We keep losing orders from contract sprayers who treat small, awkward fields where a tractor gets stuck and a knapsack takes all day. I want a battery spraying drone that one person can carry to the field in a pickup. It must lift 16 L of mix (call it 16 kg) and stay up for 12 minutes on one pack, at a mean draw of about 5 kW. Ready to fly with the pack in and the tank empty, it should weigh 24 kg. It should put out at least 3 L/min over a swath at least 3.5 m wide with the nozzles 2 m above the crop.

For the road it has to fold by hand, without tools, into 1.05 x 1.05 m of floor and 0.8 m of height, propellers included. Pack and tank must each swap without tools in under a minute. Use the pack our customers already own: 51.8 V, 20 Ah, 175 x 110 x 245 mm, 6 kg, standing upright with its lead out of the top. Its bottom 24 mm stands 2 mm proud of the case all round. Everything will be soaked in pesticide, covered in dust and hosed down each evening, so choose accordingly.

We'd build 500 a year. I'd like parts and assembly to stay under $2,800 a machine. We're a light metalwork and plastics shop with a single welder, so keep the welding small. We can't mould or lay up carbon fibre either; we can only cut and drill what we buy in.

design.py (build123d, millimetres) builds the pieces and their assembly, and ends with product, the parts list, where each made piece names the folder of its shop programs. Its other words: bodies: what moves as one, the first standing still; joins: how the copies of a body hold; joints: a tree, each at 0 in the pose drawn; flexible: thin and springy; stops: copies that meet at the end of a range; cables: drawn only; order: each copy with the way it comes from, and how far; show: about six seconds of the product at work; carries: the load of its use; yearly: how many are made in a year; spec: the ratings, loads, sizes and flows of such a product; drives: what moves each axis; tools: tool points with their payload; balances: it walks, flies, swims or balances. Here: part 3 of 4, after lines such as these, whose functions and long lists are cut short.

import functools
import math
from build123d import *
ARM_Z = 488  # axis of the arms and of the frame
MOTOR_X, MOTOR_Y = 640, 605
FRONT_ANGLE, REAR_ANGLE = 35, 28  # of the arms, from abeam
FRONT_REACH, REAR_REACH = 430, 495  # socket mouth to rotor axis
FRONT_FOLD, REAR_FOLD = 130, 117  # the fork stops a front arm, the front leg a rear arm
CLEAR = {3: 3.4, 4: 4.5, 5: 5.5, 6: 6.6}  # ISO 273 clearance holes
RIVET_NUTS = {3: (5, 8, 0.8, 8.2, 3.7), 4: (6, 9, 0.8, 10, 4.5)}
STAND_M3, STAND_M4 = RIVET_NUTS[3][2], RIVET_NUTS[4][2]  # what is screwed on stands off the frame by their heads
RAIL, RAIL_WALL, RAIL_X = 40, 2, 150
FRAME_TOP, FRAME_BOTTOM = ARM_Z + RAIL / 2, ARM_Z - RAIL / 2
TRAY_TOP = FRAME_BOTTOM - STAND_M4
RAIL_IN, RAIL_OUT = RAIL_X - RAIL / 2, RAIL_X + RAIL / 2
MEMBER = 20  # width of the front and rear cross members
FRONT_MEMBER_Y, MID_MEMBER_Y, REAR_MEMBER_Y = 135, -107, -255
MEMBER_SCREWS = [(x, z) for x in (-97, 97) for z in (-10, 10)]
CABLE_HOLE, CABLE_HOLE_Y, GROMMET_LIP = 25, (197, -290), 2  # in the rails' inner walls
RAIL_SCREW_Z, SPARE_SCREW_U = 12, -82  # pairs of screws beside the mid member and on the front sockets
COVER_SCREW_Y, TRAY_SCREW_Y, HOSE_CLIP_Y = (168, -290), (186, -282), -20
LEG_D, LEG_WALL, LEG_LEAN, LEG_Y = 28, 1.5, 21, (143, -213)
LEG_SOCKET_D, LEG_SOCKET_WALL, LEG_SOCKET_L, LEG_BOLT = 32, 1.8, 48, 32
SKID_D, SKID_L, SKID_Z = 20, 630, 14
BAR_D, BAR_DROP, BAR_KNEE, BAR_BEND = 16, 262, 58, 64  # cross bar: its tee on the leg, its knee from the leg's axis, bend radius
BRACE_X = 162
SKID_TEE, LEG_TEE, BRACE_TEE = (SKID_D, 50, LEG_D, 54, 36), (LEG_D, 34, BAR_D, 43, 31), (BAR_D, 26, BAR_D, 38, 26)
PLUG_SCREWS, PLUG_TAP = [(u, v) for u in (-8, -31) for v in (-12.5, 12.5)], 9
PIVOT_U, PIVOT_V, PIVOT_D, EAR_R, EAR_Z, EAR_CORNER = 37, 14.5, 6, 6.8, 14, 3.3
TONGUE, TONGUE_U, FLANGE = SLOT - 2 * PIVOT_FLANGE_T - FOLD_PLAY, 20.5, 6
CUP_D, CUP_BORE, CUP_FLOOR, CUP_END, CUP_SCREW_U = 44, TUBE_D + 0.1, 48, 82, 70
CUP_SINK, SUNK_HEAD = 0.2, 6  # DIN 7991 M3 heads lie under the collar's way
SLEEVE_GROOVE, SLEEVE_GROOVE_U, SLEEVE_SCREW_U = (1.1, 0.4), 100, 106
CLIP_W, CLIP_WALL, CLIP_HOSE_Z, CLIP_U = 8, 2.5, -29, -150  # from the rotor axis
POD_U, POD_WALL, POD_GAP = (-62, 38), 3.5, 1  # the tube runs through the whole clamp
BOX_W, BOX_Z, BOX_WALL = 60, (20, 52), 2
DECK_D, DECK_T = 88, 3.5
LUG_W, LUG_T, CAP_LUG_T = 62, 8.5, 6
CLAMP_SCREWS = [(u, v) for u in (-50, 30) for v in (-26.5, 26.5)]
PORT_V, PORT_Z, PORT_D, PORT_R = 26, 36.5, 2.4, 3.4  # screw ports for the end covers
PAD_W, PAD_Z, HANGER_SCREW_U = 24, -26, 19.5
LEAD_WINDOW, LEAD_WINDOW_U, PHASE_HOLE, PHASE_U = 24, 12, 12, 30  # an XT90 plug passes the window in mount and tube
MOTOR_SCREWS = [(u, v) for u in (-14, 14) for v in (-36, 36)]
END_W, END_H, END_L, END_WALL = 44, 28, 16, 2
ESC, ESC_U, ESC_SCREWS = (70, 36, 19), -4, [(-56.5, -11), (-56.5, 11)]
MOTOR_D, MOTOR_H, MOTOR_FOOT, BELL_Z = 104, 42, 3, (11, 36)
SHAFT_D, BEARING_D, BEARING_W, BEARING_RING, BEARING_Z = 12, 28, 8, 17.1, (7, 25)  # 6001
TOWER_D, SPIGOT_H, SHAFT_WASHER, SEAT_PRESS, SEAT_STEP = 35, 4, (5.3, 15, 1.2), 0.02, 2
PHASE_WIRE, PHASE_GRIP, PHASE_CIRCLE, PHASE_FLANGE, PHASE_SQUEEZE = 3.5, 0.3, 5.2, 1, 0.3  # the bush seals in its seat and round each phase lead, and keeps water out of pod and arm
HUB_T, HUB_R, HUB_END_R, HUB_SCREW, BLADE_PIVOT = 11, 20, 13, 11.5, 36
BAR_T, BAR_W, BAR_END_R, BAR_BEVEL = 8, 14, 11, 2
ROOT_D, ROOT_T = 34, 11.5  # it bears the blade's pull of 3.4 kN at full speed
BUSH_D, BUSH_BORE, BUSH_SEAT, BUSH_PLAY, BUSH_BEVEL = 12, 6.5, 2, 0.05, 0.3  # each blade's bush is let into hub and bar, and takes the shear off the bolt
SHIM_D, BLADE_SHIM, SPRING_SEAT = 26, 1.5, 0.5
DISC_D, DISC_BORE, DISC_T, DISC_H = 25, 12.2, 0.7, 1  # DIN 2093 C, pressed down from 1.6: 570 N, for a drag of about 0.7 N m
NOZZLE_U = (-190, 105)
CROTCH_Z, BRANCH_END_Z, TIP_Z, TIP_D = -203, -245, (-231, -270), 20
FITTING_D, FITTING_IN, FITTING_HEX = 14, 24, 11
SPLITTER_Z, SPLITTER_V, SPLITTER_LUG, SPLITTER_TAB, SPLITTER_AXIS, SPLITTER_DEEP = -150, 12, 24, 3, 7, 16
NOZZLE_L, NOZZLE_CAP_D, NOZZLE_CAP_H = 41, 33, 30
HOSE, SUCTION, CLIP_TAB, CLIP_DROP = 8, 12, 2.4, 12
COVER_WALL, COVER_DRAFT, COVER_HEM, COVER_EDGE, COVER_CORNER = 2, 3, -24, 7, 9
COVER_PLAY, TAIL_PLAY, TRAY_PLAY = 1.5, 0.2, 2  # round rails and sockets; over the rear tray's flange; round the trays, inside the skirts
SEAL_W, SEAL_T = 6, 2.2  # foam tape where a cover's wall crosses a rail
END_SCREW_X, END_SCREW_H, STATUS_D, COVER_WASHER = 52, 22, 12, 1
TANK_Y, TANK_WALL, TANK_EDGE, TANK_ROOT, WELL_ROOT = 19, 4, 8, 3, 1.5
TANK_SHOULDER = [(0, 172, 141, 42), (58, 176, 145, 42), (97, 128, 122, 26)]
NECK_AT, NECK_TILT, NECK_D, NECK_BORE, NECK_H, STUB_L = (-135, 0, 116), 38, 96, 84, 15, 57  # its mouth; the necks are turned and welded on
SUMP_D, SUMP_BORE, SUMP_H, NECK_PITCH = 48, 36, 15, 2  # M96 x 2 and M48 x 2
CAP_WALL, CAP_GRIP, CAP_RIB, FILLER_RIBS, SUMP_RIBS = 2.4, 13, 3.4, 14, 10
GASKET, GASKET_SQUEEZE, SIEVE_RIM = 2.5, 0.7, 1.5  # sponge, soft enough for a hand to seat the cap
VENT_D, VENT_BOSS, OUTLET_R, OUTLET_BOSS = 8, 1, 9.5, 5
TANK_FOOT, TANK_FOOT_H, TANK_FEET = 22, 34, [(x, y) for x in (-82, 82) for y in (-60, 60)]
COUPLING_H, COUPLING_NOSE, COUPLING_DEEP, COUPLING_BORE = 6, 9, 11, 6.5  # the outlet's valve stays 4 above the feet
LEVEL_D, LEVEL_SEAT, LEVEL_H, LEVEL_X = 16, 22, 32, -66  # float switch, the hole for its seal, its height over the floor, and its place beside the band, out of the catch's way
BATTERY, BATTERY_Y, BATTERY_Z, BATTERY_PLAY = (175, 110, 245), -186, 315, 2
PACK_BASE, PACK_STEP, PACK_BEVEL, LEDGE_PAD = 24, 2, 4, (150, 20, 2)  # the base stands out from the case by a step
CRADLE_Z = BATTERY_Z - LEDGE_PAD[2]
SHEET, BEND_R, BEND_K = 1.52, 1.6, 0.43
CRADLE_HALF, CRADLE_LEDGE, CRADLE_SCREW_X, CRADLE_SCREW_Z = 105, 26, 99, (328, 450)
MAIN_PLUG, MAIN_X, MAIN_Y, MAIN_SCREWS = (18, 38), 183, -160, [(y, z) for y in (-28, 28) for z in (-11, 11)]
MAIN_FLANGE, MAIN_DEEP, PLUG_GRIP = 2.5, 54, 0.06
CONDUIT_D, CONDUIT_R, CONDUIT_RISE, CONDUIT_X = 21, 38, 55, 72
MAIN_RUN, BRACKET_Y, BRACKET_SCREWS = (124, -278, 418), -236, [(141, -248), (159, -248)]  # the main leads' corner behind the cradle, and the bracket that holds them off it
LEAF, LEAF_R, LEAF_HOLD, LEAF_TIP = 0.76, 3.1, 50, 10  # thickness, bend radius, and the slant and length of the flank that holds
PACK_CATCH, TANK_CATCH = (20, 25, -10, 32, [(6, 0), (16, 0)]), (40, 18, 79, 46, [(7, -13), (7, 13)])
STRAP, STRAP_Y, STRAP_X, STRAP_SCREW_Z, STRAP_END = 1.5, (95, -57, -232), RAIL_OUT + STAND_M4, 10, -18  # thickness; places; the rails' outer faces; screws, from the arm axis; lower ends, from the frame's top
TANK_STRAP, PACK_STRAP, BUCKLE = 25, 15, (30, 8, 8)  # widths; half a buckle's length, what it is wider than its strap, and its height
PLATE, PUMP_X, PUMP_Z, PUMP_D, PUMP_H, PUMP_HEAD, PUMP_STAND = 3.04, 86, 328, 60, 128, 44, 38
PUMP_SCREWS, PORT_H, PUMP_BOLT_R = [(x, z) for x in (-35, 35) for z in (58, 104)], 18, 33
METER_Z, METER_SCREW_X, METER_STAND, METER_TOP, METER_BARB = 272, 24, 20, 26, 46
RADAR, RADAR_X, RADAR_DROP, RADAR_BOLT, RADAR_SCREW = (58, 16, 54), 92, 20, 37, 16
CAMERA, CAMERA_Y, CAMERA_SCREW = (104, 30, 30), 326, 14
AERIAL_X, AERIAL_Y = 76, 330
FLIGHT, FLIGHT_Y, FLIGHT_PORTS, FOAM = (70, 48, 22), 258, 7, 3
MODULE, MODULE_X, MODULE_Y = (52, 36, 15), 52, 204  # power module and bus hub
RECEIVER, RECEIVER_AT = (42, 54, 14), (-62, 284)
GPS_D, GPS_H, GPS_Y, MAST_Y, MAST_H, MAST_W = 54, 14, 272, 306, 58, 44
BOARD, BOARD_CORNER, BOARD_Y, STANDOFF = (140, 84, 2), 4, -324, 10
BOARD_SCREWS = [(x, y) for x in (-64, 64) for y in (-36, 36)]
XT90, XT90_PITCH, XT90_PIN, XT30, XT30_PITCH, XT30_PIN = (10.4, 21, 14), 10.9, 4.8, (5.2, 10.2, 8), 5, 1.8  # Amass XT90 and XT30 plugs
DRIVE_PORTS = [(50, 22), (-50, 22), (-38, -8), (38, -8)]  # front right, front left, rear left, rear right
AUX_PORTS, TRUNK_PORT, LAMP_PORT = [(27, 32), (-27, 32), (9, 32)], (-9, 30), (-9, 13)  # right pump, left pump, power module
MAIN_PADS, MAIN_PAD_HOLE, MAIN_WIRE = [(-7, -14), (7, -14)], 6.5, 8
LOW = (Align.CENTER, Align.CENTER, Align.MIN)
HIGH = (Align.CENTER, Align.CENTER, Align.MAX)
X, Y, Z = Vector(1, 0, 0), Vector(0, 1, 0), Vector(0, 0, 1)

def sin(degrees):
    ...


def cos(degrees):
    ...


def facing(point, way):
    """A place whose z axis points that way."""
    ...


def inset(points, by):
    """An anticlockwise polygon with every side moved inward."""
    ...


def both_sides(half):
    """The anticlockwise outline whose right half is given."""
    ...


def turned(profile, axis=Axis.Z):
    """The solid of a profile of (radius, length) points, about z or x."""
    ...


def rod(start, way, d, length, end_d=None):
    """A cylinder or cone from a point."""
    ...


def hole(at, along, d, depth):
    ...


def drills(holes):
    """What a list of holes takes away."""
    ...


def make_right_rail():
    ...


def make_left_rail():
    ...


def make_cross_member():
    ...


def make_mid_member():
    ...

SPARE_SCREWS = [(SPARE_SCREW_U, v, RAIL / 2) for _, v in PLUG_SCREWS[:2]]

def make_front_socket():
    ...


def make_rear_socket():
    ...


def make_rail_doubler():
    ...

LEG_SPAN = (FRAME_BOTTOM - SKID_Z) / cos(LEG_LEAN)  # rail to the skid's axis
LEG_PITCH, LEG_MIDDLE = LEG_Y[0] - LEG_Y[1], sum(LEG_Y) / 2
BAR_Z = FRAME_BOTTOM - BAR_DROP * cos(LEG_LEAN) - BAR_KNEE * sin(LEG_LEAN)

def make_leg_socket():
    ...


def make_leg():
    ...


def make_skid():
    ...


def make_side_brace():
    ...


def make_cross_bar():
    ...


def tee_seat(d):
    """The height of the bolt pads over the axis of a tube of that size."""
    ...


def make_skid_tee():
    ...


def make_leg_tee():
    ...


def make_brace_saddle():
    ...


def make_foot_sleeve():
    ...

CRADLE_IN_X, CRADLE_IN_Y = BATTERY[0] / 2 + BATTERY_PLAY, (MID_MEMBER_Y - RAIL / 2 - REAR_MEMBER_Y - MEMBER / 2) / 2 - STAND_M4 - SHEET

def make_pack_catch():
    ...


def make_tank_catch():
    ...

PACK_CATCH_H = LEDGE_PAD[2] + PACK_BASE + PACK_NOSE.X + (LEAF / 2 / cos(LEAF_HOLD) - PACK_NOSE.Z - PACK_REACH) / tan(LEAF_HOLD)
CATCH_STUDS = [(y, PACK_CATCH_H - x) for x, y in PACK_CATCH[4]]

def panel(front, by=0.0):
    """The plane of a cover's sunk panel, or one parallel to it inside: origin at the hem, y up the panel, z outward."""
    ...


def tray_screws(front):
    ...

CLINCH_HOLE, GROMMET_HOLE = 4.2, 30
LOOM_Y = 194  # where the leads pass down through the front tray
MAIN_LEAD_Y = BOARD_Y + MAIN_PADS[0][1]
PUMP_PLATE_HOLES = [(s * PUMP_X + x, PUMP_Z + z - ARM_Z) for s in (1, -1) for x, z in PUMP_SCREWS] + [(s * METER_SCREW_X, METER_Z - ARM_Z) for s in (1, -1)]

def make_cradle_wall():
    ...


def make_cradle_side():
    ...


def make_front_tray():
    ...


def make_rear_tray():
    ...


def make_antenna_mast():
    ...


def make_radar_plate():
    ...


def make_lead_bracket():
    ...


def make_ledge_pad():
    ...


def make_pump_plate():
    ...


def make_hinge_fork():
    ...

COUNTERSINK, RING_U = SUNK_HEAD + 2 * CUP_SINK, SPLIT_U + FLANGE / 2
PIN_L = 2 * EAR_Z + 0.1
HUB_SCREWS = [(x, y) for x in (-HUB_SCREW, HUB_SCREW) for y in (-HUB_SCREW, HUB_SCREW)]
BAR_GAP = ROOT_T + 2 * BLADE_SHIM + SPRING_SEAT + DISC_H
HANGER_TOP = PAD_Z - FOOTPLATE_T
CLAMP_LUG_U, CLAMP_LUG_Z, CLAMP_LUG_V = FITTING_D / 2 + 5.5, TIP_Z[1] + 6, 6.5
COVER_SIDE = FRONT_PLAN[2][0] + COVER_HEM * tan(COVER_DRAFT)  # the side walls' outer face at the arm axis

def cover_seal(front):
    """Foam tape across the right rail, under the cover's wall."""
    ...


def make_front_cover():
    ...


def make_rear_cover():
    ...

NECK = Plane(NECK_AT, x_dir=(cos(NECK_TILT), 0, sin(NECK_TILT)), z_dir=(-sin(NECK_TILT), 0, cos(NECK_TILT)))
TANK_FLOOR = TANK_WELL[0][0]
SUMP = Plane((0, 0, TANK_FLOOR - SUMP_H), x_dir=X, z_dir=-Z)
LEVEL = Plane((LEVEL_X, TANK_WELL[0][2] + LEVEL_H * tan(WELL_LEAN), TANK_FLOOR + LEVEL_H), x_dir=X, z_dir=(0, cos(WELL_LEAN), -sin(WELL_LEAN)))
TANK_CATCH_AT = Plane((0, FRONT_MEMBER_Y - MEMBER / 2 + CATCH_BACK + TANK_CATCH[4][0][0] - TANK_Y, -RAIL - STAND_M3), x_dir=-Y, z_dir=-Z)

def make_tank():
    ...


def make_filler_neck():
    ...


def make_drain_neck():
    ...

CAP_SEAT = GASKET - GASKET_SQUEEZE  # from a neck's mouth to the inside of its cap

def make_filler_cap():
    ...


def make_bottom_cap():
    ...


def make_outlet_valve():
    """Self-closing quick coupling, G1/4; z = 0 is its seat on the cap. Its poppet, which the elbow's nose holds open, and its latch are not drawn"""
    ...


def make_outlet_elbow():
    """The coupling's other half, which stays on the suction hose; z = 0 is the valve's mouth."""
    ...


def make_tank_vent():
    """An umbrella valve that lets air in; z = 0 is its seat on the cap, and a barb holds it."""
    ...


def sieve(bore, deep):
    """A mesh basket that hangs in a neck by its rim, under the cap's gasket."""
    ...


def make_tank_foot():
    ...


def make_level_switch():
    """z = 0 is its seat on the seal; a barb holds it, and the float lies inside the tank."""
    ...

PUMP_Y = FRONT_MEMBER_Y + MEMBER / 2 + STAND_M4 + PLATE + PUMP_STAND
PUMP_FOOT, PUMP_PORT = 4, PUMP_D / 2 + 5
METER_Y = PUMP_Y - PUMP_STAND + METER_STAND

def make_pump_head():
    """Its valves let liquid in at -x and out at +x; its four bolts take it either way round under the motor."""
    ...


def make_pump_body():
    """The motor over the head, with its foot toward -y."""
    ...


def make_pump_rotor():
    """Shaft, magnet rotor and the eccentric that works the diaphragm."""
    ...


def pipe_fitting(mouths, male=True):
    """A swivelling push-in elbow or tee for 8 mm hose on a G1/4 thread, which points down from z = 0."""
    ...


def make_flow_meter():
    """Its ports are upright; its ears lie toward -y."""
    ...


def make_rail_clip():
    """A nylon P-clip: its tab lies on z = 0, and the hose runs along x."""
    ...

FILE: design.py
# ================================================================ battery and its lead
def make_battery():
    """The case stands on z = 0, between a base and a lid with corner guards."""
    w, d, h = BATTERY
    with BuildPart() as pack:
        for low, high, by in ((0, PACK_BASE, 0), (PACK_BASE, h - 40, PACK_STEP), (h - 40, h - 8, 0)):
            with BuildSketch(Plane.XY.offset(low)):
                RectangleRounded(w - 2 * by, d - 2 * by, 7)
            extrude(amount=high - low)
        chamfer(pack.edges().group_by(Axis.Z)[0], PACK_BEVEL)
        with BuildSketch(Plane.XY.offset(h - 8)):
            RectangleRounded(w, d, 7)
            RectangleRounded(w - 60, d + 20, 3, mode=Mode.SUBTRACT)
        extrude(amount=8)
        with Locations((0, 0, (h - 16) / 2)):  # sunk panels
            with GridLocations(0, d - 2 * PACK_STEP, 1, 2):
                Box(w - 44, 2, h - 90, mode=Mode.SUBTRACT)
            with GridLocations(w - 2 * PACK_STEP, 0, 2, 1):
                Box(2, d - 36, h - 90, mode=Mode.SUBTRACT)
        with BuildSketch(Plane.XY.offset(h - 8)):
            with GridLocations(0, 60, 1, 2):
                RectangleRounded(84, 30, 6)
        extrude(amount=-0.8, mode=Mode.SUBTRACT)
        with Locations((-30, -30, h - 9)):
            Cylinder(6, 2.5, align=LOW)  # power key
        with Locations((0, 0, h)), GridLocations(w - 20, d - 20, 2, 2):  # the lid's screws
            Cylinder(4, 4, align=HIGH, mode=Mode.SUBTRACT)
        with Locations((0, 0, h - 4)), GridLocations(w - 20, d - 20, 2, 2):
            Cylinder(2.8, 2.5, align=LOW)
        with BuildSketch(Plane.XZ):  # carrying strap
            with BuildLine():
                outer, inner = (ThreePointArc((by - w / 2 + 14, h), (0, h + 32 - by / 3), (w / 2 - 14 - by, h)) for by in (0, 6))
                Line(outer @ 0, inner @ 0)
                Line(outer @ 1, inner @ 1)
            make_face()
        extrude(amount=11, both=True)
    return pack.part


BATTERY_TOP, MAIN_TOP = BATTERY_Z + BATTERY[2], ARM_Z + 14
CONDUIT_START, CONDUIT_END = Vector(CONDUIT_X, 0, BATTERY_TOP + 6), Vector(MAIN_X, 0, MAIN_TOP + 38)
CONDUIT_WAY = Vector(cos(CONDUIT_RISE), 0, sin(CONDUIT_RISE))
CONDUIT_APEX = CONDUIT_START + CONDUIT_WAY * ((MAIN_X - CONDUIT_X) / cos(CONDUIT_RISE))


def make_battery_lead():
    """Corrugated conduit from a boot on the pack to the boot of its plug."""
    path = FilletPolyline(CONDUIT_START, CONDUIT_APEX, CONDUIT_END, radius=CONDUIT_R).wires()[0]
    pipe = lambda d: Solid.sweep(Plane(CONDUIT_START, z_dir=CONDUIT_WAY) * Face(Wire.make_circle(d / 2)), path)
    ribs = int(path.length / 5)
    with BuildPart() as lead:
        add(pipe(CONDUIT_D - 3))
        add([rod(path @ ((k + 0.3) / ribs), path % ((k + 0.3) / ribs), CONDUIT_D, 2.4) for k in range(1, ribs - 1)])
        with Locations((CONDUIT_X, 0, BATTERY_TOP)):
            Box(26, 26, 15, align=LOW)
        with BuildSketch(Plane.XY.offset(MAIN_TOP + 16)):
            with Locations((MAIN_X, 0)):
                RectangleRounded(*MAIN_PLUG, 4)
        with BuildSketch(Plane.XY.offset(CONDUIT_END.Z + 2)):
            with Locations((MAIN_X, 0)):
                RectangleRounded(CONDUIT_D, CONDUIT_D, 9)
        loft()
        add(pipe(CONDUIT_D - 5), mode=Mode.SUBTRACT)
    return lead.part


def make_battery_plug():
    """z = 0 is the socket's mouth."""
    with BuildPart() as plug:
        with BuildSketch():
            RectangleRounded(*MAIN_PLUG, 4)
        extrude(amount=16)
        with BuildSketch():
            RectangleRounded(MAIN_PLUG[0] - 4 + PLUG_GRIP, MAIN_PLUG[1] - 4, 3)
        extrude(amount=-14)
    return plug.part


def make_battery_socket():
    """Its flange is screwed to the rail; z = 0 is its mouth."""
    back, middle = RAIL_OUT + STAND_M3 - MAIN_X, ARM_Z - MAIN_TOP
    with BuildPart() as socket:
        with BuildSketch():
            RectangleRounded(-2 * back, MAIN_PLUG[1] + 6, 3)
        extrude(amount=2 * middle - 4)
        with BuildSketch():
            RectangleRounded(MAIN_PLUG[0], MAIN_PLUG[1] - 8, 6)
        extrude(amount=-MAIN_DEEP)
        with BuildSketch(Plane.YZ.offset(back)):
            with Locations((0, middle)):
                RectangleRounded(2 * MAIN_SCREWS[-1][0] + 10, 2 * MAIN_SCREWS[-1][1] + 10, 4)
            with Locations([(y, middle + z) for y, z in MAIN_SCREWS]):
                Circle(CLEAR[3] / 2, mode=Mode.SUBTRACT)
        extrude(amount=MAIN_FLANGE)
        with BuildSketch():
            RectangleRounded(MAIN_PLUG[0] - 4, MAIN_PLUG[1] - 4, 3)
        extrude(amount=-14, mode=Mode.SUBTRACT)
        for z, high in ((-8, 2), (-19, 6)):  # sunk windows in its outer face
            with BuildSketch(Plane.YZ.offset(-back)):
                with Locations((0, z)):
                    SlotOverall(MAIN_PLUG[1] - 10, high)
            extrude(amount=-1.5, mode=Mode.SUBTRACT)
    return socket.part


# ================================================================ straps
def strap_half(half, width):
    """Half a strap with half its buckle, laid over a line: x = 0 is the middle, z = 0 the frame's top. The buckle's prongs are not drawn"""
    (x, low), top = half[0], half[-1][1]
    outer = inset(both_sides(half), -STRAP)[1:len(half)]
    with BuildPart() as strap:
        extrude(Plane.XZ * Face(Wire.make_polygon([(x + STRAP, low), *outer, (0, top + STRAP), (0, top), *reversed(half)])), width / 2, both=True)
        with Locations((0, 0, top)):
            Box(BUCKLE[0], width + BUCKLE[1], BUCKLE[2], align=(Align.MIN, Align.CENTER, Align.MIN))
        add(drills([hole((x, 0, STRAP_SCREW_Z - RAIL / 2), X, CLEAR[4], STRAP + 1)]), mode=Mode.SUBTRACT)
    return strap.part


def make_tank_strap():
    (z0, x0), (z1, x1), (z2, x2) = (row[:2] for row in TANK_SHOULDER)
    return strap_half([(STRAP_X, STRAP_END), (STRAP_X, z0 - 3), (x0 + 1, z0 + 7), (x1 + 0.5, z1 + 0.3), (x2 + 0.4, z2)], TANK_STRAP)


def make_pack_strap():
    return strap_half([(STRAP_X, STRAP_END), (STRAP_X, 1), (BATTERY[0] / 2 + 0.5, BATTERY_TOP - FRAME_TOP)], PACK_STRAP)


# ================================================================ electronics
def make_distribution_board():
    with BuildPart() as board:
        with BuildSketch():
            RectangleRounded(BOARD[0], BOARD[1], BOARD_CORNER)
        extrude(amount=BOARD[2])
        with Locations(BOARD_SCREWS):
            Hole(3.2 / 2)
        with Locations(MAIN_PADS):
            Hole(MAIN_PAD_HOLE / 2)
        for ports, pitch, d in ((DRIVE_PORTS, XT90_PITCH, XT90_PIN), (AUX_PORTS, XT30_PITCH, XT30_PIN)):
            with Locations(ports), GridLocations(0, pitch, 1, 2):
                Hole(d / 2)
    return board.part


def keyed_outline(w, d):
    """The section of a two-pole plug, with two corners cut for polarity."""
    return Face(Wire.make_polygon(both_sides([(w / 5, -d / 2), (w / 2, w / 3 - d / 2), (w / 2, d / 2)])))


def make_power_socket(sizes):
    w, d, h = sizes
    with BuildPart() as socket:
        extrude(keyed_outline(w, d), h, dir=Z)
        extrude(Pos(0, 0, h) * keyed_outline(w - 2, d - 2), h / 2, dir=-Z, mode=Mode.SUBTRACT)
    return socket.part


def make_power_plug(sizes):
    """z = 0 is the socket's mouth."""
    w, d, h = sizes
    with BuildPart() as plug:
        extrude(keyed_outline(w, d), h, dir=Z)
        extrude(keyed_outline(w - 2 + PLUG_GRIP, d - 2), h / 2, dir=-Z)
    return plug.part


def module(sizes, ports):
    """A cased module on z = 0, with a row of plugs along its front and its back."""
    w, d, h = sizes
    with BuildPart() as case:
        with BuildSketch():
            RectangleRounded(w, d, 4)
        extrude(amount=h)
        chamfer(case.edges().group_by(Axis.Z)[-1], 1.2)
        with Locations((0, 0, h / 2)), GridLocations((w - 8) / ports, d, ports, 2):
            Box((w - 8) / ports - 2, 6, 6)
    return case.part


def make_foam_pad():
    with BuildPart() as pad:
        Box(FLIGHT[0] - 6, FLIGHT[1] - 6, FOAM, align=LOW)
    return pad.part


def make_satellite_antenna():
    with BuildPart() as puck:
        Cylinder(GPS_D / 2, GPS_H, align=LOW)
        fillet(puck.edges().group_by(Axis.Z)[-1], 7)
    return puck.part


def make_camera():
    """It hangs under z = 0 and looks along y, with a lamp at each side."""
    w, d, h = CAMERA
    with BuildPart() as camera:
        with Locations((0, 0, -6)):
            Box(w, d, h, align=HIGH)
        fillet(camera.edges(), 4)
        Box(2 * CAMERA_SCREW + 14, 16, 8, align=HIGH)
        add([rod((x, 0, -6 - h / 2), Y, size, d / 2 + out) for x, size, out in ((0, 17, 11), (-34, 19, 3), (34, 19, 3))])
        add(drills([hole((s * CAMERA_SCREW, 0, 0), -Z, 3, 8) for s in (-1, 1)]), mode=Mode.SUBTRACT)
    return camera.part


def make_aerial():
    with BuildPart() as aerial:
        add(turned([(0, 9), (3, 9), (3, 0), (5.5, 0), (5.5, -22), (4, -26), (3, -72), (0, -73)]))
    return aerial.part


def make_radar():
    """Its back lies on z = 0."""
    w, d, h = RADAR
    with BuildPart() as radar:
        with BuildSketch():
            RectangleRounded(w, h, 4)
        extrude(amount=d)
        with BuildSketch(Plane.XY.offset(d)):
            RectangleRounded(w - 6, h - 6, 5)
        extrude(amount=-1, mode=Mode.SUBTRACT)
        add(drills([hole((s * RADAR_SCREW, 0, 0), Z, 3, 8) for s in (-1, 1)]), mode=Mode.SUBTRACT)
    return radar.part


def make_radar_window():
    with BuildPart() as window:
        with BuildSketch():
            RectangleRounded(RADAR[0] - 6, RADAR[2] - 6, 5)
        extrude(amount=1.5)
    return window.part


def make_status_lamp():
    """z = 0 is the face that lies on the tray's flange."""
    with BuildPart() as lamp:
        Box(26, 20, 8, align=HIGH)
        Cylinder(STATUS_D / 2 - 1.3, SHEET - 0.1, align=LOW)
    return lamp.part


# ================================================================ standard parts
def socket_screw(d, length, head):
    """A screw with a hexagon socket; head is its outline from the underside up."""
    key = {3: 2.5, 4: 3, 5: 4, 6: 5}[d] if len(head) == 3 else {3: 2, 4: 2.5, 5: 3, 6: 4}[d]
    with BuildPart() as screw:
        add(turned([(0, -length), (0.38 * d, -length), (d / 2, 0.12 * d - length), (d / 2, 0), *head, (0, head[-1][1])]))
        with BuildSketch(Plane.XY.offset(head[-1][1])):
            RegularPolygon(key / 2, 6, major_radius=False)
        extrude(amount=-0.55 * head[-1][1], mode=Mode.SUBTRACT)
    return screw.part


@functools.cache
def cap_screw(d, length):
    r = {3: 5.5, 4: 7, 5: 8.5, 6: 10}[d] / 2
    return socket_screw(d, length, [(r, 0), (r, 0.9 * d), (0.9 * r, d)])


@functools.cache
def button_screw(d, length):
    r, h = 0.95 * d, 0.55 * d
    return socket_screw(d, length, [(r, 0), (r, 0.15 * h), (0.9 * r, 0.4 * h), (0.42 * r, h)])


def sunk_screw(length):
    """M3, countersunk; z = 0 is the top of its head."""
    with BuildPart() as screw:
        add(turned([(0, -length), (1.2, -length), (1.5, 0.3 - length), (1.5, 1.5 - SUNK_HEAD / 2), (SUNK_HEAD / 2, 0), (0, 0)]))
        with BuildSketch():
            RegularPolygon(1, 6, major_radius=False)
        extrude(amount=-1.1, mode=Mode.SUBTRACT)
    return screw.part


@functools.cache
def tapping_screw(length):
    with BuildPart() as screw:
        add(turned([(0, -length), (0.3, -length), (1.45, 2.3 - length), (1.45, 0), (2.75, 0), (2.75, 1.4), (1.8, 2.4), (0, 2.4)]))
        with Locations((0, 0, 2.4)), PolarLocations(0, 2, angular_range=180):
            Box(3, 0.7, 2.4, mode=Mode.SUBTRACT)
    return screw.part


@functools.cache
def nut(d, flats, high, collar=0):
    """A hexagon nut, with a nylon collar if it has one; also a standoff."""
    with BuildPart() as piece:
        with BuildSketch():
            RegularPolygon(flats / 2, 6, major_radius=False)
        extrude(amount=high)
        if collar:
            Cylinder(0.47 * flats, high + collar, align=LOW)
        Hole(d / 2)
    return piece.part


@functools.cache
def ring(bore, outside, high):
    with BuildPart() as piece:
        Cylinder(outside / 2, high, align=LOW)
        Hole(bore / 2)
    return piece.part


def rivet_nut(d):
    """As sold, before its neck is folded; the wall lies under z = 0."""
    seat, head, high, length, threaded = RIVET_NUTS[d]
    r, neck = seat / 2 - 0.05, d / 2 + 0.35
    with BuildPart() as piece:
        add(turned([(d / 2, -length), (r - 0.4, -length), (r, 0.4 - length), (r, 0), (head / 2, 0), (head / 2, high), (neck, high), (neck, threaded - length), (d / 2, threaded - length)]))
    return piece.part


def make_clinch_stud():
    """M3 x 8; its head lies flush in the sheet at z = 0."""
    with BuildPart() as stud:
        Cylinder(3 / 2, 8, align=LOW)
        chamfer(stud.edges().group_by(Axis.Z)[-1], 0.35)
    return stud.part


def make_clinch_nut():
    with BuildPart() as piece:
        add(turned([(1.5, -0.9), (2.1, -0.9), (2.1, 0), (3.15, 0), (3.15, 1.5), (1.5, 1.5)]))
    return piece.part


def make_grommet(seat, wall):
    """The sheet lies between z = 0 and -wall."""
    r, lip, bore = seat / 2, seat / 2 + 2.5, seat - 6
    with BuildPart() as grommet:
        add(turned([(bore / 2, GROMMET_LIP), (lip, GROMMET_LIP), (lip, 0), (r, 0), (r, -wall), (lip, -wall), (lip, -wall - GROMMET_LIP), (bore / 2, -wall - GROMMET_LIP)]))
    return grommet.part


def make_lead_grip():
    """A grommet that grips the two main leads under their solder joints."""
    with BuildPart() as grip:
        add(make_grommet(GROMMET_HOLE, SHEET))
        with Locations((0, 0, GROMMET_LIP)):
            Cylinder(GROMMET_HOLE / 2 - 1, SHEET + 2 * GROMMET_LIP, align=HIGH)
        with Locations([(x, 0) for x, _ in MAIN_PADS]):
            Hole((MAIN_WIRE - 0.3) / 2)
    return grip.part


def make_bush(seat, bore, wall, flange, squeeze):
    """A rubber bush, squeezed into its hole, with a barb behind the wall; z = 0 is under its flange."""
    r = seat / 2 + squeeze
    with BuildPart() as bush:
        add(turned([(bore / 2, -wall - flange), (r - 0.4, -wall - flange), (r + 0.5, -wall), (r, -wall), (r, 0), (r + 1.5, 0), (r + 1.5, flange), (bore / 2, flange)]))
    return bush.part


PHASE_LEADS = [(PHASE_CIRCLE / 2 * cos(angle), PHASE_CIRCLE / 2 * sin(angle)) for angle in (60, 180, 300)]


def make_phase_bush():
    """It passes the motor's base and the deck, with a tight hole for each lead."""
    with BuildPart() as bush:
        add(make_bush(PHASE_HOLE, 0, MOTOR_FOOT + DECK_T, PHASE_FLANGE, PHASE_SQUEEZE))
        with Locations(PHASE_LEADS):
            Hole((PHASE_WIRE - PHASE_GRIP) / 2)
    return bush.part


# ================================================================ where everything stands
def place(origin, x_dir, z_dir):
    return Plane(Vector(origin), x_dir=x_dir, z_dir=z_dir).location


def each(frames, *places):
    return [frame * spot for frame in frames for spot in places]


def spot(frame, x, y, z):
    return (frame * Pos(x, y, z)).position


def way(frame, direction=Z):
    return spot(frame, *direction) - frame.position


def bolted(frames, grip):
    """The bolts and the nuts that go along z through a grip."""
    return each(frames, Pos(0, 0, grip / 2)), each(frames, Pos(0, 0, -grip / 2) * DOWN)


DOWN, SIDES = Rot(180, 0, 0), (1, -1)
ARMS = {"front right": (1, 1), "front left": (-1, 1), "rear left": (-1, -1), "rear right": (1, -1)}
ANGLE, REACH, FOLD = {1: FRONT_ANGLE, -1: REAR_ANGLE}, {1: FRONT_REACH, -1: REAR_REACH}, {1: FRONT_FOLD, -1: REAR_FOLD}
SPINS = [sx * sy for sx, sy in ARMS.values()]  # 1 is anticlockwise from above; each arm folds the other way round
ROTOR_ANGLES = [0 if spin > 0 else 90 for spin in SPINS]
PODS = [place((sx * MOTOR_X, sy * MOTOR_Y, ARM_Z), (sx * cos(ANGLE[sy]), sy * sin(ANGLE[sy]), 0), Z) for sx, sy in ARMS.values()]
MOUTHS = [pod * Pos(-REACH[sy], 0) for pod, (_, sy) in zip(PODS, ARMS.values())]
HINGES = [mouth * DOWN if spin > 0 else mouth for mouth, spin in zip(MOUTHS, SPINS)]
PIVOTS = [mouth * Pos(PIVOT_U, -spin * PIVOT_V) for mouth, spin in zip(MOUTHS, SPINS)]
MOTORS = each(PODS, Pos(0, 0, BOX_Z[1]))
ROTORS = [motor * Rot(0, 0, angle) for motor, angle in zip(MOTORS, ROTOR_ANGLES)]
HUBS = each(ROTORS, Pos(0, 0, MOTOR_H))
ROOTS = each(HUBS, *[Rot(0, 0, a) * Pos(BLADE_PIVOT, 0, HUB_T) for a in (0, 180)])
BLADES = each(ROOTS, Pos(0, 0, BLADE_SHIM + ROOT_T / 2))
POD_ENDS = each(PODS, *[place((u, 0, PORT_Z), Y, X * s) for u, s in zip(POD_U, (-1, 1))])
TIPS = each(PODS, *[Pos(u, 0, TIP_Z[1]) * Rot(0, 0, 180 * (u < 0)) for u in NOZZLE_U])
SPLITTER = place((0, SPLITTER_V, SPLITTER_Z + SPLITTER_LUG), -X, Y)


def leg_top(side, y):
    return Pos(side * RAIL_X, y, FRAME_BOTTOM) * Rot(0, 0, 180 * (side < 0)) * Rot(0, -LEG_LEAN, 0)


LEGS = [leg_top(side, y) for side in SIDES for y in LEG_Y]
LEG_TEES = each(LEGS, place((0, 0, -BAR_DROP), -X, Y))
SKID_TEES = each(LEGS, place((0, 0, -LEG_SPAN), Z, X))
SKIDS = [leg_top(side, LEG_MIDDLE) * place((0, 0, -LEG_SPAN), X, Y) for side in SIDES]
SADDLES = [place((side * BRACE_X, y, BAR_Z), Y * -math.copysign(1, y), Z) for side in SIDES for y in LEG_Y]
RADAR_PLATE = place((RADAR_X, LEG_Y[0] + BAR_D / 2, BAR_Z), -X, Y)
# The gear's bolts are cross pins in shear: their lock nuts are run up snug, so as not to crush the tubes.
SOCKET_BOLTS = bolted(each(LEGS, facing((0, 0, -LEG_BOLT), X)), LEG_SOCKET_D)
LEG_BOLTS = bolted(LEG_TEES + each(SKID_TEES, Pos(SKID_TEE[4], 0)), 2 * tee_seat(LEG_D))
SKID_BOLTS = bolted(SKID_TEES, 2 * tee_seat(SKID_D))
BAR_BOLTS = bolted(each(LEG_TEES, Pos(LEG_TEE[4], 0)) + each(SADDLES, Pos(), Pos(BRACE_TEE[4], 0)), 2 * tee_seat(BAR_D))
RADAR_BOLTS = bolted([RADAR_PLATE * Pos(s * RADAR_BOLT, 0, (SHEET - BAR_D) / 2) for s in SIDES], BAR_D + SHEET)

CRADLE_WALLS = [place((0, MID_MEMBER_Y - RAIL / 2 - STAND_M4, CRADLE_Z), X, -Y), place((0, REAR_MEMBER_Y + MEMBER / 2 + STAND_M4, CRADLE_Z), -X, Y)]
CRADLE_BOLTS = bolted(each(CRADLE_WALLS, *[Pos(s * CRADLE_SCREW_X, z - CRADLE_Z, SHEET) * DOWN for s in SIDES for z in CRADLE_SCREW_Z]), 2 * SHEET)
PUMP_PLATE = place((0, FRONT_MEMBER_Y + MEMBER / 2 + STAND_M4, ARM_Z), -X, Y)
PUMPS = [Pos(side * PUMP_X, PUMP_Y, PUMP_Z) for side in SIDES]
PUMP_HEADS = [pump * Rot(0, 0, 180 * (side < 0)) for pump, side in zip(PUMPS, SIDES)]  # the left one is turned round, so both draw from the middle
METER = Pos(0, METER_Y, METER_Z)
TANK = Pos(0, TANK_Y, FRAME_TOP)
FILLER, DRAIN = TANK * NECK.location, TANK * SUMP.location
VALVE = DRAIN * Pos(0, 0, CAP_SEAT + CAP_WALL + OUTLET_BOSS)
ELBOW = VALVE * Pos(0, 0, COUPLING_H)
TANK_CATCHES = [TANK * Rot(0, 0, angle) * TANK_CATCH_AT.location for angle in (0, 180)]
CATCH_SEATS = each(TANK_CATCHES, *[Pos(x, y) for x, y in TANK_CATCH[4]])
LEAD_BRACKET = place((MAIN_RUN[0], BRACKET_Y, MAIN_RUN[2]), X, -Y)
BRACKET_SEATS = [Pos(x, y, FRAME_BOTTOM - STAND_M3) * DOWN for x, y in BRACKET_SCREWS]
RAIL_SEATS = [facing((side * (RAIL_OUT + STAND_M3), MID_MEMBER_Y, ARM_Z + s * RAIL_SCREW_Z), X * side) for side in SIDES for s in SIDES]
SPARE_SEATS = each(MOUTHS[:2], *[Pos(Vector(at) + Z * STAND_M4) for at in SPARE_SCREWS])
DOUBLERS = [place((side * RAIL_IN, y, ARM_Z), Y, X * -side) for side in SIDES for y in CABLE_HOLE_Y]
SEALS = [Pos(0, 0, FRAME_TOP), Pos(0, 0, FRAME_TOP + SEAL_T) * Rot(0, 180, 0)]
TRAY_UNDER = TRAY_TOP - SHEET
PANELS = [Pos(0, 0, ARM_Z) * panel(front).location for front in (True, False)]
COVER_SIDES = [facing((side * RAIL_OUT, y, ARM_Z), X * side) for y in COVER_SCREW_Y for side in SIDES]
END_WASHERS, SIDE_WASHERS = each(PANELS, *[Pos(s * END_SCREW_X, END_SCREW_H) for s in SIDES]), each(COVER_SIDES, Pos(0, 0, COVER_SIDE + 0.18 - RAIL_OUT))
RAIL_CLIPS = [place((side * (RAIL_OUT + STAND_M4), HOSE_CLIP_Y, ARM_Z), Y * side, X * side) for side in SIDES]
STRAPS = [Pos(0, y, FRAME_TOP) * Rot(0, 0, turn) for y in STRAP_Y for turn in (0, 180)]
STRAP_SEATS = [facing((side * STRAP_X, y, ARM_Z + STRAP_SCREW_Z), X * side) for y in STRAP_Y for side in SIDES]
CRADLE_SEATS = each(CRADLE_WALLS, *[Pos(x, ARM_Z + z - CRADLE_Z) for x, z in MEMBER_SCREWS])
PLATE_SEATS, PUMP_SEATS = ([PUMP_PLATE * Pos(x, z) for x, z in screws] for screws in (MEMBER_SCREWS, PUMP_PLATE_HOLES))
TRAY_SEATS = [Pos(x, y, TRAY_TOP) * DOWN for front in (True, False) for x, y in tray_screws(front)]
SOCKET_SEATS = [facing((RAIL_OUT, MAIN_Y + y, ARM_Z + z), X) for y, z in MAIN_SCREWS]
BOARD_TOP = TRAY_TOP + STANDOFF + BOARD[2]
STANDOFFS = [Pos(x, BOARD_Y + y, TRAY_TOP) for x, y in BOARD_SCREWS]
# A socket's cut corners are its minus end, and stand over the board's ground pad: aft for the XT90s, forward for the XT30s
DRIVE_SOCKETS, AUX_SOCKETS = ([Pos(x, BOARD_Y + y, BOARD_TOP) * Rot(0, 0, turn) for x, y in ports] for ports, turn in ((DRIVE_PORTS, 0), (AUX_PORTS, 180)))
FLANGES = [face * Pos(0, END_SCREW_H, -COVER_WALL - play - SHEET) for face, play in zip(PANELS, (0, TAIL_PLAY))]  # the trays' flanges, from behind
STATUS_LAMP = FLANGES[1]

AT = {
    # frame
    "Right rail": [Pos(RAIL_X, 0, ARM_Z) * Rot(0, 0, 90)], "Left rail": [Pos(-RAIL_X, 0, ARM_Z) * Rot(0, 0, 90)],
    "Cross member": [Pos(0, y, ARM_Z) for y in (FRONT_MEMBER_Y, REAR_MEMBER_Y)], "Mid member": [Pos(0, MID_MEMBER_Y, ARM_Z) * Rot(0, 0, 180)],
    "Front socket": MOUTHS[:2], "Rear socket": MOUTHS[2:], "Leg socket": LEGS,
    "Rail doubler": DOUBLERS, "Rail grommet": each(DOUBLERS, Pos(0, 0, PLATE)), "Rail screw": RAIL_SEATS, "Spare screw": SPARE_SEATS,
    "Large rivet nut": each(CRADLE_SEATS + PLATE_SEATS + TRAY_SEATS + RAIL_CLIPS + SPARE_SEATS + STRAP_SEATS, Pos(0, 0, -STAND_M4)),
    "Small rivet nut": COVER_SIDES + SOCKET_SEATS + each(RAIL_SEATS + BRACKET_SEATS + CATCH_SEATS, Pos(0, 0, -STAND_M3)),
    # landing gear
    "Leg": LEGS, "Leg tee": LEG_TEES, "Skid tee": SKID_TEES, "Skid": SKIDS, "Foot sleeve": each(SKIDS, Pos(0, 0, SKID_L / 2), DOWN * Pos(0, 0, SKID_L / 2)),
    "Cross bar": [Pos(0, y, BAR_Z) for y in LEG_Y], "Brace saddle": SADDLES, "Side brace": [place((side * BRACE_X, LEG_MIDDLE, BAR_Z), Z, Y) for side in SIDES],
    "Socket bolt": SOCKET_BOLTS[0], "Leg bolt": LEG_BOLTS[0], "Skid bolt": SKID_BOLTS[0], "Bar bolt": BAR_BOLTS[0], "Radar bolt": RADAR_BOLTS[0],
    "Gear nut": SOCKET_BOLTS[1] + LEG_BOLTS[1] + SKID_BOLTS[1] + BAR_BOLTS[1] + RADAR_BOLTS[1],
    # battery
    "Cradle wall": CRADLE_WALLS, "Cradle side": [place((side * CRADLE_IN_X, BATTERY_Y, CRADLE_Z), Y * side, X * side) for side in SIDES],
    "Cradle screw": each(CRADLE_SEATS, Pos(0, 0, SHEET)), "Cradle bolt": CRADLE_BOLTS[0], "Cradle nut": CRADLE_BOLTS[1],
    "Pack catch": each(CRADLE_WALLS, place((0, PACK_CATCH_H, 0), -Y, -Z)), "Ledge pad": each(CRADLE_WALLS, place((0, 0, SHEET + 4 + LEDGE_PAD[1] / 2), X, Y)),
    "Catch stud": each(CRADLE_WALLS, *[Pos(x, y, SHEET) * DOWN for x, y in CATCH_STUDS]), "Catch nut": each(CRADLE_WALLS, *[Pos(x, y, -LEAF) * DOWN for x, y in CATCH_STUDS]),
    "Lead bracket": [LEAD_BRACKET], "Bracket screw": each(BRACKET_SEATS, Pos(0, 0, SHEET)),
    "Battery": [Pos(0, BATTERY_Y, BATTERY_Z)], "Battery lead": [Pos(0, MAIN_Y)],
    "Battery plug": [Pos(MAIN_X, MAIN_Y, MAIN_TOP)], "Battery socket": [Pos(MAIN_X, MAIN_Y, MAIN_TOP)],
    "Socket screw": each(SOCKET_SEATS, Pos(0, 0, STAND_M3 + MAIN_FLANGE)),
    "Tank strap": STRAPS[:4], "Pack strap": STRAPS[4:], "Strap screw": each(STRAP_SEATS, Pos(0, 0, STRAP)),
    # tank and pumps
    "Tank": [TANK], "Tank foot": [TANK * Pos(x, y, TANK_FLOOR) for x, y in TANK_FEET], "Level seal": [TANK * LEVEL.location], "Level switch": [TANK * LEVEL.location * Pos(0, 0, GROMMET_LIP)],
    "Filler neck": [FILLER], "Drain neck": [DRAIN], "Filler sieve": [FILLER * Pos(0, 0, -SIEVE_RIM)], "Filler gasket": [FILLER], "Filler cap": [FILLER], "Tank vent": [FILLER * Pos(0, 0, CAP_SEAT + CAP_WALL + VENT_BOSS)],
    "Strainer": [DRAIN * Pos(0, 0, -SIEVE_RIM)], "Bottom gasket": [DRAIN], "Bottom cap": [DRAIN], "Outlet valve": [VALVE], "Outlet elbow": [ELBOW],
    "Tank catch": TANK_CATCHES, "Catch screw": each(CATCH_SEATS, Pos(0, 0, LEAF)),
    "Pump plate": [PUMP_PLATE], "Plate screw": each(PLATE_SEATS, Pos(0, 0, PLATE)), "Pump bolt": each(PUMP_SEATS, Pos(0, 0, PLATE + PUMP_FOOT)), "Pump nut": each(PUMP_SEATS, DOWN),
    "Pump": PUMPS, "Pump rotor": PUMPS, "Pump head": PUMP_HEADS, "Flow meter": [METER], "Suction tee": [METER * Pos(0, 0, METER_TOP)],
    "Pump inlet": [head * place((-PUMP_PORT, 0, PORT_H), Y * side, -X) for head, side in zip(PUMP_HEADS, SIDES)],
    "Delivery tee": [head * place((PUMP_PORT, 0, PORT_H), Y * side, X) for head, side in zip(PUMP_HEADS, SIDES)],
    "Rail clip": RAIL_CLIPS, "Clip screw": each(RAIL_CLIPS, Pos(0, 0, CLIP_TAB)),
    # bays
    "Front tray": [Pos(0, 0, TRAY_UNDER)], "Rear tray": [Pos(0, 0, TRAY_UNDER)], "Tray grommet": [Pos(0, LOOM_Y, TRAY_TOP)], "Lead grip": [Pos(0, MAIN_LEAD_Y, TRAY_TOP), LEAD_BRACKET * Pos(0, 0, SHEET)],
    "Tray screw": each(TRAY_SEATS, Pos(0, 0, SHEET)),
    "Clinch nut": each(FLANGES, *[Pos(s * END_SCREW_X, 0) * DOWN for s in SIDES]),
    "Standoff": STANDOFFS, "Board screw": each(STANDOFFS, Pos(0, 0, -SHEET) * DOWN) + each(STANDOFFS, Pos(0, 0, STANDOFF + BOARD[2])),
    "Distribution board": [Pos(0, BOARD_Y, TRAY_TOP + STANDOFF)], "Status lamp": [STATUS_LAMP],
    "Drive socket": DRIVE_SOCKETS, "Drive plug": each(DRIVE_SOCKETS, Pos(0, 0, XT90[2])), "Supply socket": AUX_SOCKETS, "Supply plug": each(AUX_SOCKETS, Pos(0, 0, XT30[2])),
    "Foam pad": [Pos(0, FLIGHT_Y, TRAY_TOP)], "Flight controller": [Pos(0, FLIGHT_Y, TRAY_TOP + FOAM)], "Receiver": [Pos(*RECEIVER_AT, TRAY_TOP)],
    "Power module": [Pos(MODULE_X, MODULE_Y, TRAY_TOP) * Rot(0, 0, 90)], "Bus hub": [Pos(-MODULE_X, MODULE_Y, TRAY_TOP) * Rot(0, 0, 90)],
    "Antenna mast": [place((0, MAST_Y, TRAY_TOP), -X, Y)], "Satellite antenna": [Pos(0, GPS_Y, TRAY_TOP + MAST_H)],
    "Camera": [Pos(0, CAMERA_Y, TRAY_UNDER)], "Camera screw": [Pos(s * CAMERA_SCREW, CAMERA_Y, TRAY_TOP + SHEET) for s in SIDES],
    "Aerial": [Pos(s * AERIAL_X, AERIAL_Y, TRAY_UNDER) for s in SIDES], "Aerial nut": [Pos(s * AERIAL_X, AERIAL_Y, TRAY_TOP) for s in SIDES],
    "Radar plate": [RADAR_PLATE], "Radar": [RADAR_PLATE * Pos(0, -RADAR_DROP, SHEET)], "Radar window": [RADAR_PLATE * Pos(0, -RADAR_DROP, SHEET + RADAR[1] - 1)],
    "Radar screw": [RADAR_PLATE * Pos(s * RADAR_SCREW, -RADAR_DROP) * DOWN for s in SIDES],
    "Front cover": [Pos(0, 0, ARM_Z)], "Rear cover": [Pos(0, 0, ARM_Z)], "Front seal": SEALS, "Rear seal": SEALS, "Cover pad": COVER_SIDES, "Cover washer": END_WASHERS + SIDE_WASHERS,
    "End screw": each(END_WASHERS, Pos(0, 0, COVER_WASHER)), "Side screw": each(SIDE_WASHERS, Pos(0, 0, COVER_WASHER)),
    # hinges and arms
    "Hinge fork": HINGES, "Fork screw": each(MOUTHS, *[turn * Pos(u, v, RAIL / 2) for turn in (Pos(), DOWN) for u, v in PLUG_SCREWS]),
    "Pivot pin": each(PIVOTS, Pos(0, 0, EAR_Z)), "Pin screw": each(PIVOTS, Pos(0, 0, EAR_Z - PIN_L) * DOWN), "Pivot bush": each(PIVOTS, *[turn * Pos(0, 0, TONGUE / 2) for turn in (Pos(), DOWN)]),
    "Hinge tongue": HINGES, "Tube insert": MOUTHS, "Tube screw": each(MOUTHS, *[Rot(90 * k, 0, 0) * Pos(CUP_SCREW_U, 0, CUP_D / 2 - CUP_SINK) for k in range(4)]),
    "Front tube": MOUTHS[:2], "Rear tube": MOUTHS[2:], "Guide sleeve": MOUTHS, "Lock collar": HINGES, "Collar ring": each(MOUTHS, facing((RING_U, 0, 0), X)),
    "Sleeve screw": each(MOUTHS, *[facing((SLEEVE_SCREW_U, s * (CUP_D / 2 - CUP_SINK), 0), Y * s) for s in SIDES]), "Arm clip": each(PODS, Pos(CLIP_U, 0)),
    # pods
    "Motor mount": PODS, "Clamp cap": PODS, "Clamp screw": each(PODS, *[Pos(u, v, -POD_GAP / 2 - CAP_LUG_T) * DOWN for u, v in CLAMP_SCREWS]),
    "Speed controller": PODS, "Controller screw": each(MOTORS, *[Pos(u, v) for u, v in ESC_SCREWS]),
    "Pod cover": POD_ENDS, "Pod screw": each(POD_ENDS, *[Pos(s * PORT_V, 0, END_WALL) for s in SIDES]), "Lamp base": PODS, "Lamp lens": PODS,
    "Motor base": MOTORS, "Phase bush": each(MOTORS, Pos(PHASE_U, 0, MOTOR_FOOT)), "Motor stator": MOTORS, "Motor screw": each(MOTORS, *[Pos(u, v, -DECK_T) * DOWN for u, v in MOTOR_SCREWS]),
    "Bearing outer ring": each(MOTORS, *[Pos(0, 0, z) for z in BEARING_Z]), "Bearing inner ring": each(MOTORS, *[Pos(0, 0, z) for z in BEARING_Z]),
    "Bearing spacer": each(MOTORS, Pos(0, 0, BEARING_Z[0] + BEARING_W)), "Motor rotor": ROTORS, "Shaft washer": each(MOTORS, Pos(0, 0, BEARING_Z[0]) * DOWN), "Shaft screw": each(MOTORS, Pos(0, 0, BEARING_Z[0] - SHAFT_WASHER[2]) * DOWN),
    # propellers
    "Propeller hub": HUBS, "Hub screw": each(HUBS, *[Pos(x, y, HUB_T) for x, y in HUB_SCREWS]), "Hub bar": each(HUBS, Pos(0, 0, HUB_T + BAR_GAP)),
    "Blade bush": each(ROOTS, Pos(0, 0, -BUSH_SEAT)), "Blade shim": each(ROOTS, Pos(), Pos(0, 0, BLADE_SHIM + ROOT_T)), "Blade bolt": each(ROOTS, Pos(0, 0, BAR_GAP + BAR_T)),
    "Spring seat": each(ROOTS, Pos(0, 0, BAR_GAP - DISC_H - SPRING_SEAT)), "Blade spring": each(ROOTS, Pos(0, 0, BAR_GAP - DISC_H)),
    "CCW blade": BLADES[0:2] + BLADES[4:6], "CW blade": BLADES[2:4] + BLADES[6:8],
    # hangers
    "Hanger": PODS, "Hanger screw": each(PODS, *[Pos(s * HANGER_SCREW_U, 0, HANGER_TOP) * DOWN for s in SIDES]),
    "Nozzle fitting": TIPS, "Nozzle body": each(TIPS, Pos(0, 0, -FITTING_HEX)), "Nozzle cap": each(TIPS, Pos(0, 0, -FITTING_HEX - NOZZLE_L)),
    "Tip screw": each(PODS, *[facing((u + math.copysign(CLAMP_LUG_U, u), CLAMP_LUG_V, CLAMP_LUG_Z), Y) for u in NOZZLE_U]),
    "Hose splitter": each(PODS, SPLITTER), "Splitter screw": each(PODS, SPLITTER * Pos(0, -SPLITTER_LUG, SPLITTER_TAB)),
}

if __name__ == "__main__":
    assembly = Compound(children=[
        *[at * piece for piece in [make_right_rail()] for at in AT["Right rail"]],  # Right rail
        *[at * piece for piece in [make_left_rail()] for at in AT["Left rail"]],  # Left rail
        *[at * piece for piece in [make_cross_member()] for at in AT["Cross member"]],  # Cross member
        *[at * piece for piece in [make_mid_member()] for at in AT["Mid member"]],  # Mid member
        *[at * piece for piece in [make_front_socket()] for at in AT["Front socket"]],  # Front socket
        *[at * piece for piece in [make_rear_socket()] for at in AT["Rear socket"]],  # Rear socket
        *[at * piece for piece in [make_leg_socket()] for at in AT["Leg socket"]],  # Leg socket
        *[at * piece for piece in [make_rail_doubler()] for at in AT["Rail doubler"]],  # Rail doubler
        *[at * piece for piece in [make_grommet(CABLE_HOLE, RAIL_WALL + PLATE)] for at in AT["Rail grommet"]],  # Rail grommet
        *[at * piece for piece in [rivet_nut(4)] for at in AT["Large rivet nut"]],  # Large rivet nut
        *[at * piece for piece in [rivet_nut(3)] for at in AT["Small rivet nut"]],  # Small rivet nut
        *[at * piece for piece in [button_screw(3, 10)] for at in AT["Rail screw"]],  # Rail screw
        *[at * piece for piece in [cap_screw(4, 12)] for at in AT["Spare screw"]],  # Spare screw
        *[at * piece for piece in [make_leg()] for at in AT["Leg"]],  # Leg
        *[at * piece for piece in [make_leg_tee()] for at in AT["Leg tee"]],  # Leg tee
        *[at * piece for piece in [make_skid_tee()] for at in AT["Skid tee"]],  # Skid tee
        *[at * piece for piece in [make_skid()] for at in AT["Skid"]],  # Skid
        *[at * piece for piece in [make_foot_sleeve()] for at in AT["Foot sleeve"]],  # Foot sleeve
        *[at * piece for piece in [make_cross_bar()] for at in AT["Cross bar"]],  # Cross bar
        *[at * piece for piece in [make_brace_saddle()] for at in AT["Brace saddle"]],  # Brace saddle
        *[at * piece for piece in [make_side_brace()] for at in AT["Side brace"]],  # Side brace
        *[at * piece for piece in [cap_screw(4, 40)] for at in AT["Socket bolt"]],  # Socket bolt
        *[at * piece for piece in [cap_screw(4, 45)] for at in AT["Leg bolt"]],  # Leg bolt
        *[at * piece for piece in [cap_screw(4, 35)] for at in AT["Skid bolt"]],  # Skid bolt
        *[at * piece for piece in [cap_screw(4, 30)] for at in AT["Bar bolt"]],  # Bar bolt
        *[at * piece for piece in [cap_screw(4, 25)] for at in AT["Radar bolt"]],  # Radar bolt
        *[at * piece for piece in [nut(4, 7, 3.2, 1.8)] for at in AT["Gear nut"]],  # Gear nut
        *[at * piece for piece in [make_cradle_wall()] for at in AT["Cradle wall"]],  # Cradle wall
        *[at * piece for piece in [make_cradle_side()] for at in AT["Cradle side"]],  # Cradle side
        *[at * piece for piece in [button_screw(4, 12)] for at in AT["Cradle screw"]],  # Cradle screw
        *[at * piece for piece in [button_screw(3, 8)] for at in AT["Cradle bolt"]],  # Cradle bolt
        *[at * piece for piece in [nut(3, 5.5, 2.4, 1.6)] for at in AT["Cradle nut"]],  # Cradle nut
        *[at * piece for piece in [make_pack_catch()] for at in AT["Pack catch"]],  # Pack catch
        *[at * piece for piece in [make_clinch_stud()] for at in AT["Catch stud"]],  # Catch stud
        *[at * piece for piece in [nut(3, 5.5, 2.4, 1.6)] for at in AT["Catch nut"]],  # Catch nut
        *[at * piece for piece in [make_ledge_pad()] for at in AT["Ledge pad"]],  # Ledge pad
        *[at * piece for piece in [make_lead_bracket()] for at in AT["Lead bracket"]],  # Lead bracket
        *[at * piece for piece in [button_screw(3, 12)] for at in AT["Bracket screw"]],  # Bracket screw
        *[at * piece for piece in [make_battery()] for at in AT["Battery"]],  # Battery
        *[at * piece for piece in [make_battery_lead()] for at in AT["Battery lead"]],  # Battery lead
        *[at * piece for piece in [make_battery_plug()] for at in AT["Battery plug"]],  # Battery plug
        *[at * piece for piece in [make_battery_socket()] for at in AT["Battery socket"]],  # Battery socket
        *[at * piece for piece in [button_screw(3, 12)] for at in AT["Socket screw"]],  # Socket screw
        *[at * piece for piece in [make_tank_strap()] for at in AT["Tank strap"]],  # Tank strap
        *[at * piece for piece in [make_pack_strap()] for at in AT["Pack strap"]],  # Pack strap
        *[at * piece for piece in [button_screw(4, 12)] for at in AT["Strap screw"]],  # Strap screw
        *[at * piece for piece in [make_tank()] for at in AT["Tank"]],  # Tank
        *[at * piece for piece in [make_filler_neck()] for at in AT["Filler neck"]],  # Filler neck
        *[at * piece for piece in [make_drain_neck()] for at in AT["Drain neck"]],  # Drain neck
        *[at * piece for piece in [make_tank_foot()] for at in AT["Tank foot"]],  # Tank foot
        *[at * piece for piece in [make_bush(LEVEL_SEAT, LEVEL_D - 0.6, TANK_WALL + 0.5, GROMMET_LIP, 0.3)] for at in AT["Level seal"]],  # Level seal
        *[at * piece for piece in [make_level_switch()] for at in AT["Level switch"]],  # Level switch
        *[at * piece for piece in [sieve(NECK_BORE, 48)] for at in AT["Filler sieve"]],  # Filler sieve
        *[at * piece for piece in [ring(NECK_BORE, NECK_D - 3, GASKET)] for at in AT["Filler gasket"]],  # Filler gasket
        *[at * piece for piece in [make_filler_cap()] for at in AT["Filler cap"]],  # Filler cap
        *[at * piece for piece in [make_tank_vent()] for at in AT["Tank vent"]],  # Tank vent
        *[at * piece for piece in [sieve(SUMP_BORE, 36)] for at in AT["Strainer"]],  # Strainer
        *[at * piece for piece in [ring(SUMP_BORE, SUMP_D - 3, GASKET)] for at in AT["Bottom gasket"]],  # Bottom gasket
        *[at * piece for piece in [make_bottom_cap()] for at in AT["Bottom cap"]],  # Bottom cap
        *[at * piece for piece in [make_outlet_valve()] for at in AT["Outlet valve"]],  # Outlet valve
        *[at * piece for piece in [make_outlet_elbow()] for at in AT["Outlet elbow"]],  # Outlet elbow
        *[at * piece for piece in [make_tank_catch()] for at in AT["Tank catch"]],  # Tank catch
        *[at * piece for piece in [button_screw(3, 10)] for at in AT["Catch screw"]],  # Catch screw
        *[at * piece for piece in [make_pump_plate()] for at in AT["Pump plate"]],  # Pump plate
        *[at * piece for piece in [button_screw(4, 14)] for at in AT["Plate screw"]],  # Plate screw
        *[at * piece for piece in [cap_screw(4, 14)] for at in AT["Pump bolt"]],  # Pump bolt
        *[at * piece for piece in [nut(4, 7, 3.2, 1.8)] for at in AT["Pump nut"]],  # Pump nut
        *[at * piece for piece in [make_pump_body()] for at in AT["Pump"]],  # Pump
        *[at * piece for piece in [make_pump_rotor()] for at in AT["Pump rotor"]],  # Pump rotor
        *[at * piece for piece in [make_pump_head()] for at in AT["Pump head"]],  # Pump head
        *[at * piece for piece in [make_flow_meter()] for at in AT["Flow meter"]],  # Flow meter
        *[at * piece for piece in [pipe_fitting([X, -X], male=False)] for at in AT["Suction tee"]],  # Suction tee
        *[at * piece for piece in [pipe_fitting([X])] for at in AT["Pump inlet"]],  # Pump inlet
        *[at * piece for piece in [pipe_fitting([X, -X])] for at in AT["Delivery tee"]],  # Delivery tee
        *[at * piece for piece in [make_rail_clip()] for at in AT["Rail clip"]],  # Rail clip
        *[at * piece for piece in [button_screw(4, 14)] for at in AT["Clip screw"]],  # Clip screw
        *[at * piece for piece in [make_front_tray()] for at in AT["Front tray"]],  # Front tray
        *[at * piece for piece in [make_rear_tray()] for at in AT["Rear tray"]],  # Rear tray
        *[at * piece for piece in [make_grommet(GROMMET_HOLE, SHEET)] for at in AT["Tray grommet"]],  # Tray grommet
        *[at * piece for piece in [make_lead_grip()] for at in AT["Lead grip"]],  # Lead grip
        *[at * piece for piece in [button_screw(4, 12)] for at in AT["Tray screw"]],  # Tray screw
        *[at * piece for piece in [make_clinch_nut()] for at in AT["Clinch nut"]],  # Clinch nut
        *[at * piece for piece in [nut(3, 5.5, STANDOFF)] for at in AT["Standoff"]],  # Standoff
        *[at * piece for piece in [button_screw(3, 6)] for at in AT["Board screw"]],  # Board screw
        *[at * piece for piece in [make_distribution_board()] for at in AT["Distribution board"]],  # Distribution board
        *[at * piece for piece in [make_status_lamp()] for at in AT["Status lamp"]],  # Status lamp
        *[at * piece for piece in [make_power_socket(XT90)] for at in AT["Drive socket"]],  # Drive socket
        *[at * piece for piece in [make_power_plug(XT90)] for at in AT["Drive plug"]],  # Drive plug
        *[at * piece for piece in [make_power_socket(XT30)] for at in AT["Supply socket"]],  # Supply socket
        *[at * piece for piece in [make_power_plug(XT30)] for at in AT["Supply plug"]],  # Supply plug
        *[at * piece for piece in [make_foam_pad()] for at in AT["Foam pad"]],  # Foam pad
        *[at * piece for piece in [module(FLIGHT, FLIGHT_PORTS)] for at in AT["Flight controller"]],  # Flight controller
        *[at * piece for piece in [module(RECEIVER, 3)] for at in AT["Receiver"]],  # Receiver
        *[at * piece for piece in [module(MODULE, 4)] for at in AT["Power module"]],  # Power module
        *[at * piece for piece in [module(MODULE, 4)] for at in AT["Bus hub"]],  # Bus hub
        *[at * piece for piece in [make_antenna_mast()] for at in AT["Antenna mast"]],  # Antenna mast
        *[at * piece for piece in [make_satellite_antenna()] for at in AT["Satellite antenna"]],  # Satellite antenna
        *[at * piece for piece in [make_camera()] for at in AT["Camera"]],  # Camera
        *[at * piece for piece in [button_screw(3, 8)] for at in AT["Camera screw"]],  # Camera screw
        *[at * piece for piece in [make_aerial()] for at in AT["Aerial"]],  # Aerial
        *[at * piece for piece in [nut(6, 10, 3)] for at in AT["Aerial nut"]],  # Aerial nut
        *[at * piece for piece in [make_radar_plate()] for at in AT["Radar plate"]],  # Radar plate
        *[at * piece for piece in [make_radar()] for at in AT["Radar"]],  # Radar
        *[at * piece for piece in [make_radar_window()] for at in AT["Radar window"]],  # Radar window
        *[at * piece for piece in [button_screw(3, 8)] for at in AT["Radar screw"]],  # Radar screw
        *[at * piece for piece in [make_front_cover()] for at in AT["Front cover"]],  # Front cover
        *[at * piece for piece in [make_rear_cover()] for at in AT["Rear cover"]],  # Rear cover
        *[at * piece for piece in [cover_seal(True)] for at in AT["Front seal"]],  # Front seal
        *[at * piece for piece in [cover_seal(False)] for at in AT["Rear seal"]],  # Rear seal
        *[at * piece for piece in [ring(8.4, 15, 5.5)] for at in AT["Cover pad"]],  # Cover pad
        *[at * piece for piece in [ring(3.2, 7, COVER_WASHER)] for at in AT["Cover washer"]],  # Cover washer
        *[at * piece for piece in [cap_screw(3, 8)] for at in AT["End screw"]],  # End screw
        *[at * piece for piece in [button_screw(3, 16)] for at in AT["Side screw"]],  # Side screw
        *[at * piece for piece in [make_hinge_fork()] for at in AT["Hinge fork"]],  # Hinge fork
        *[at * piece for piece in [cap_screw(4, 10)] for at in AT["Fork screw"]],  # Fork screw
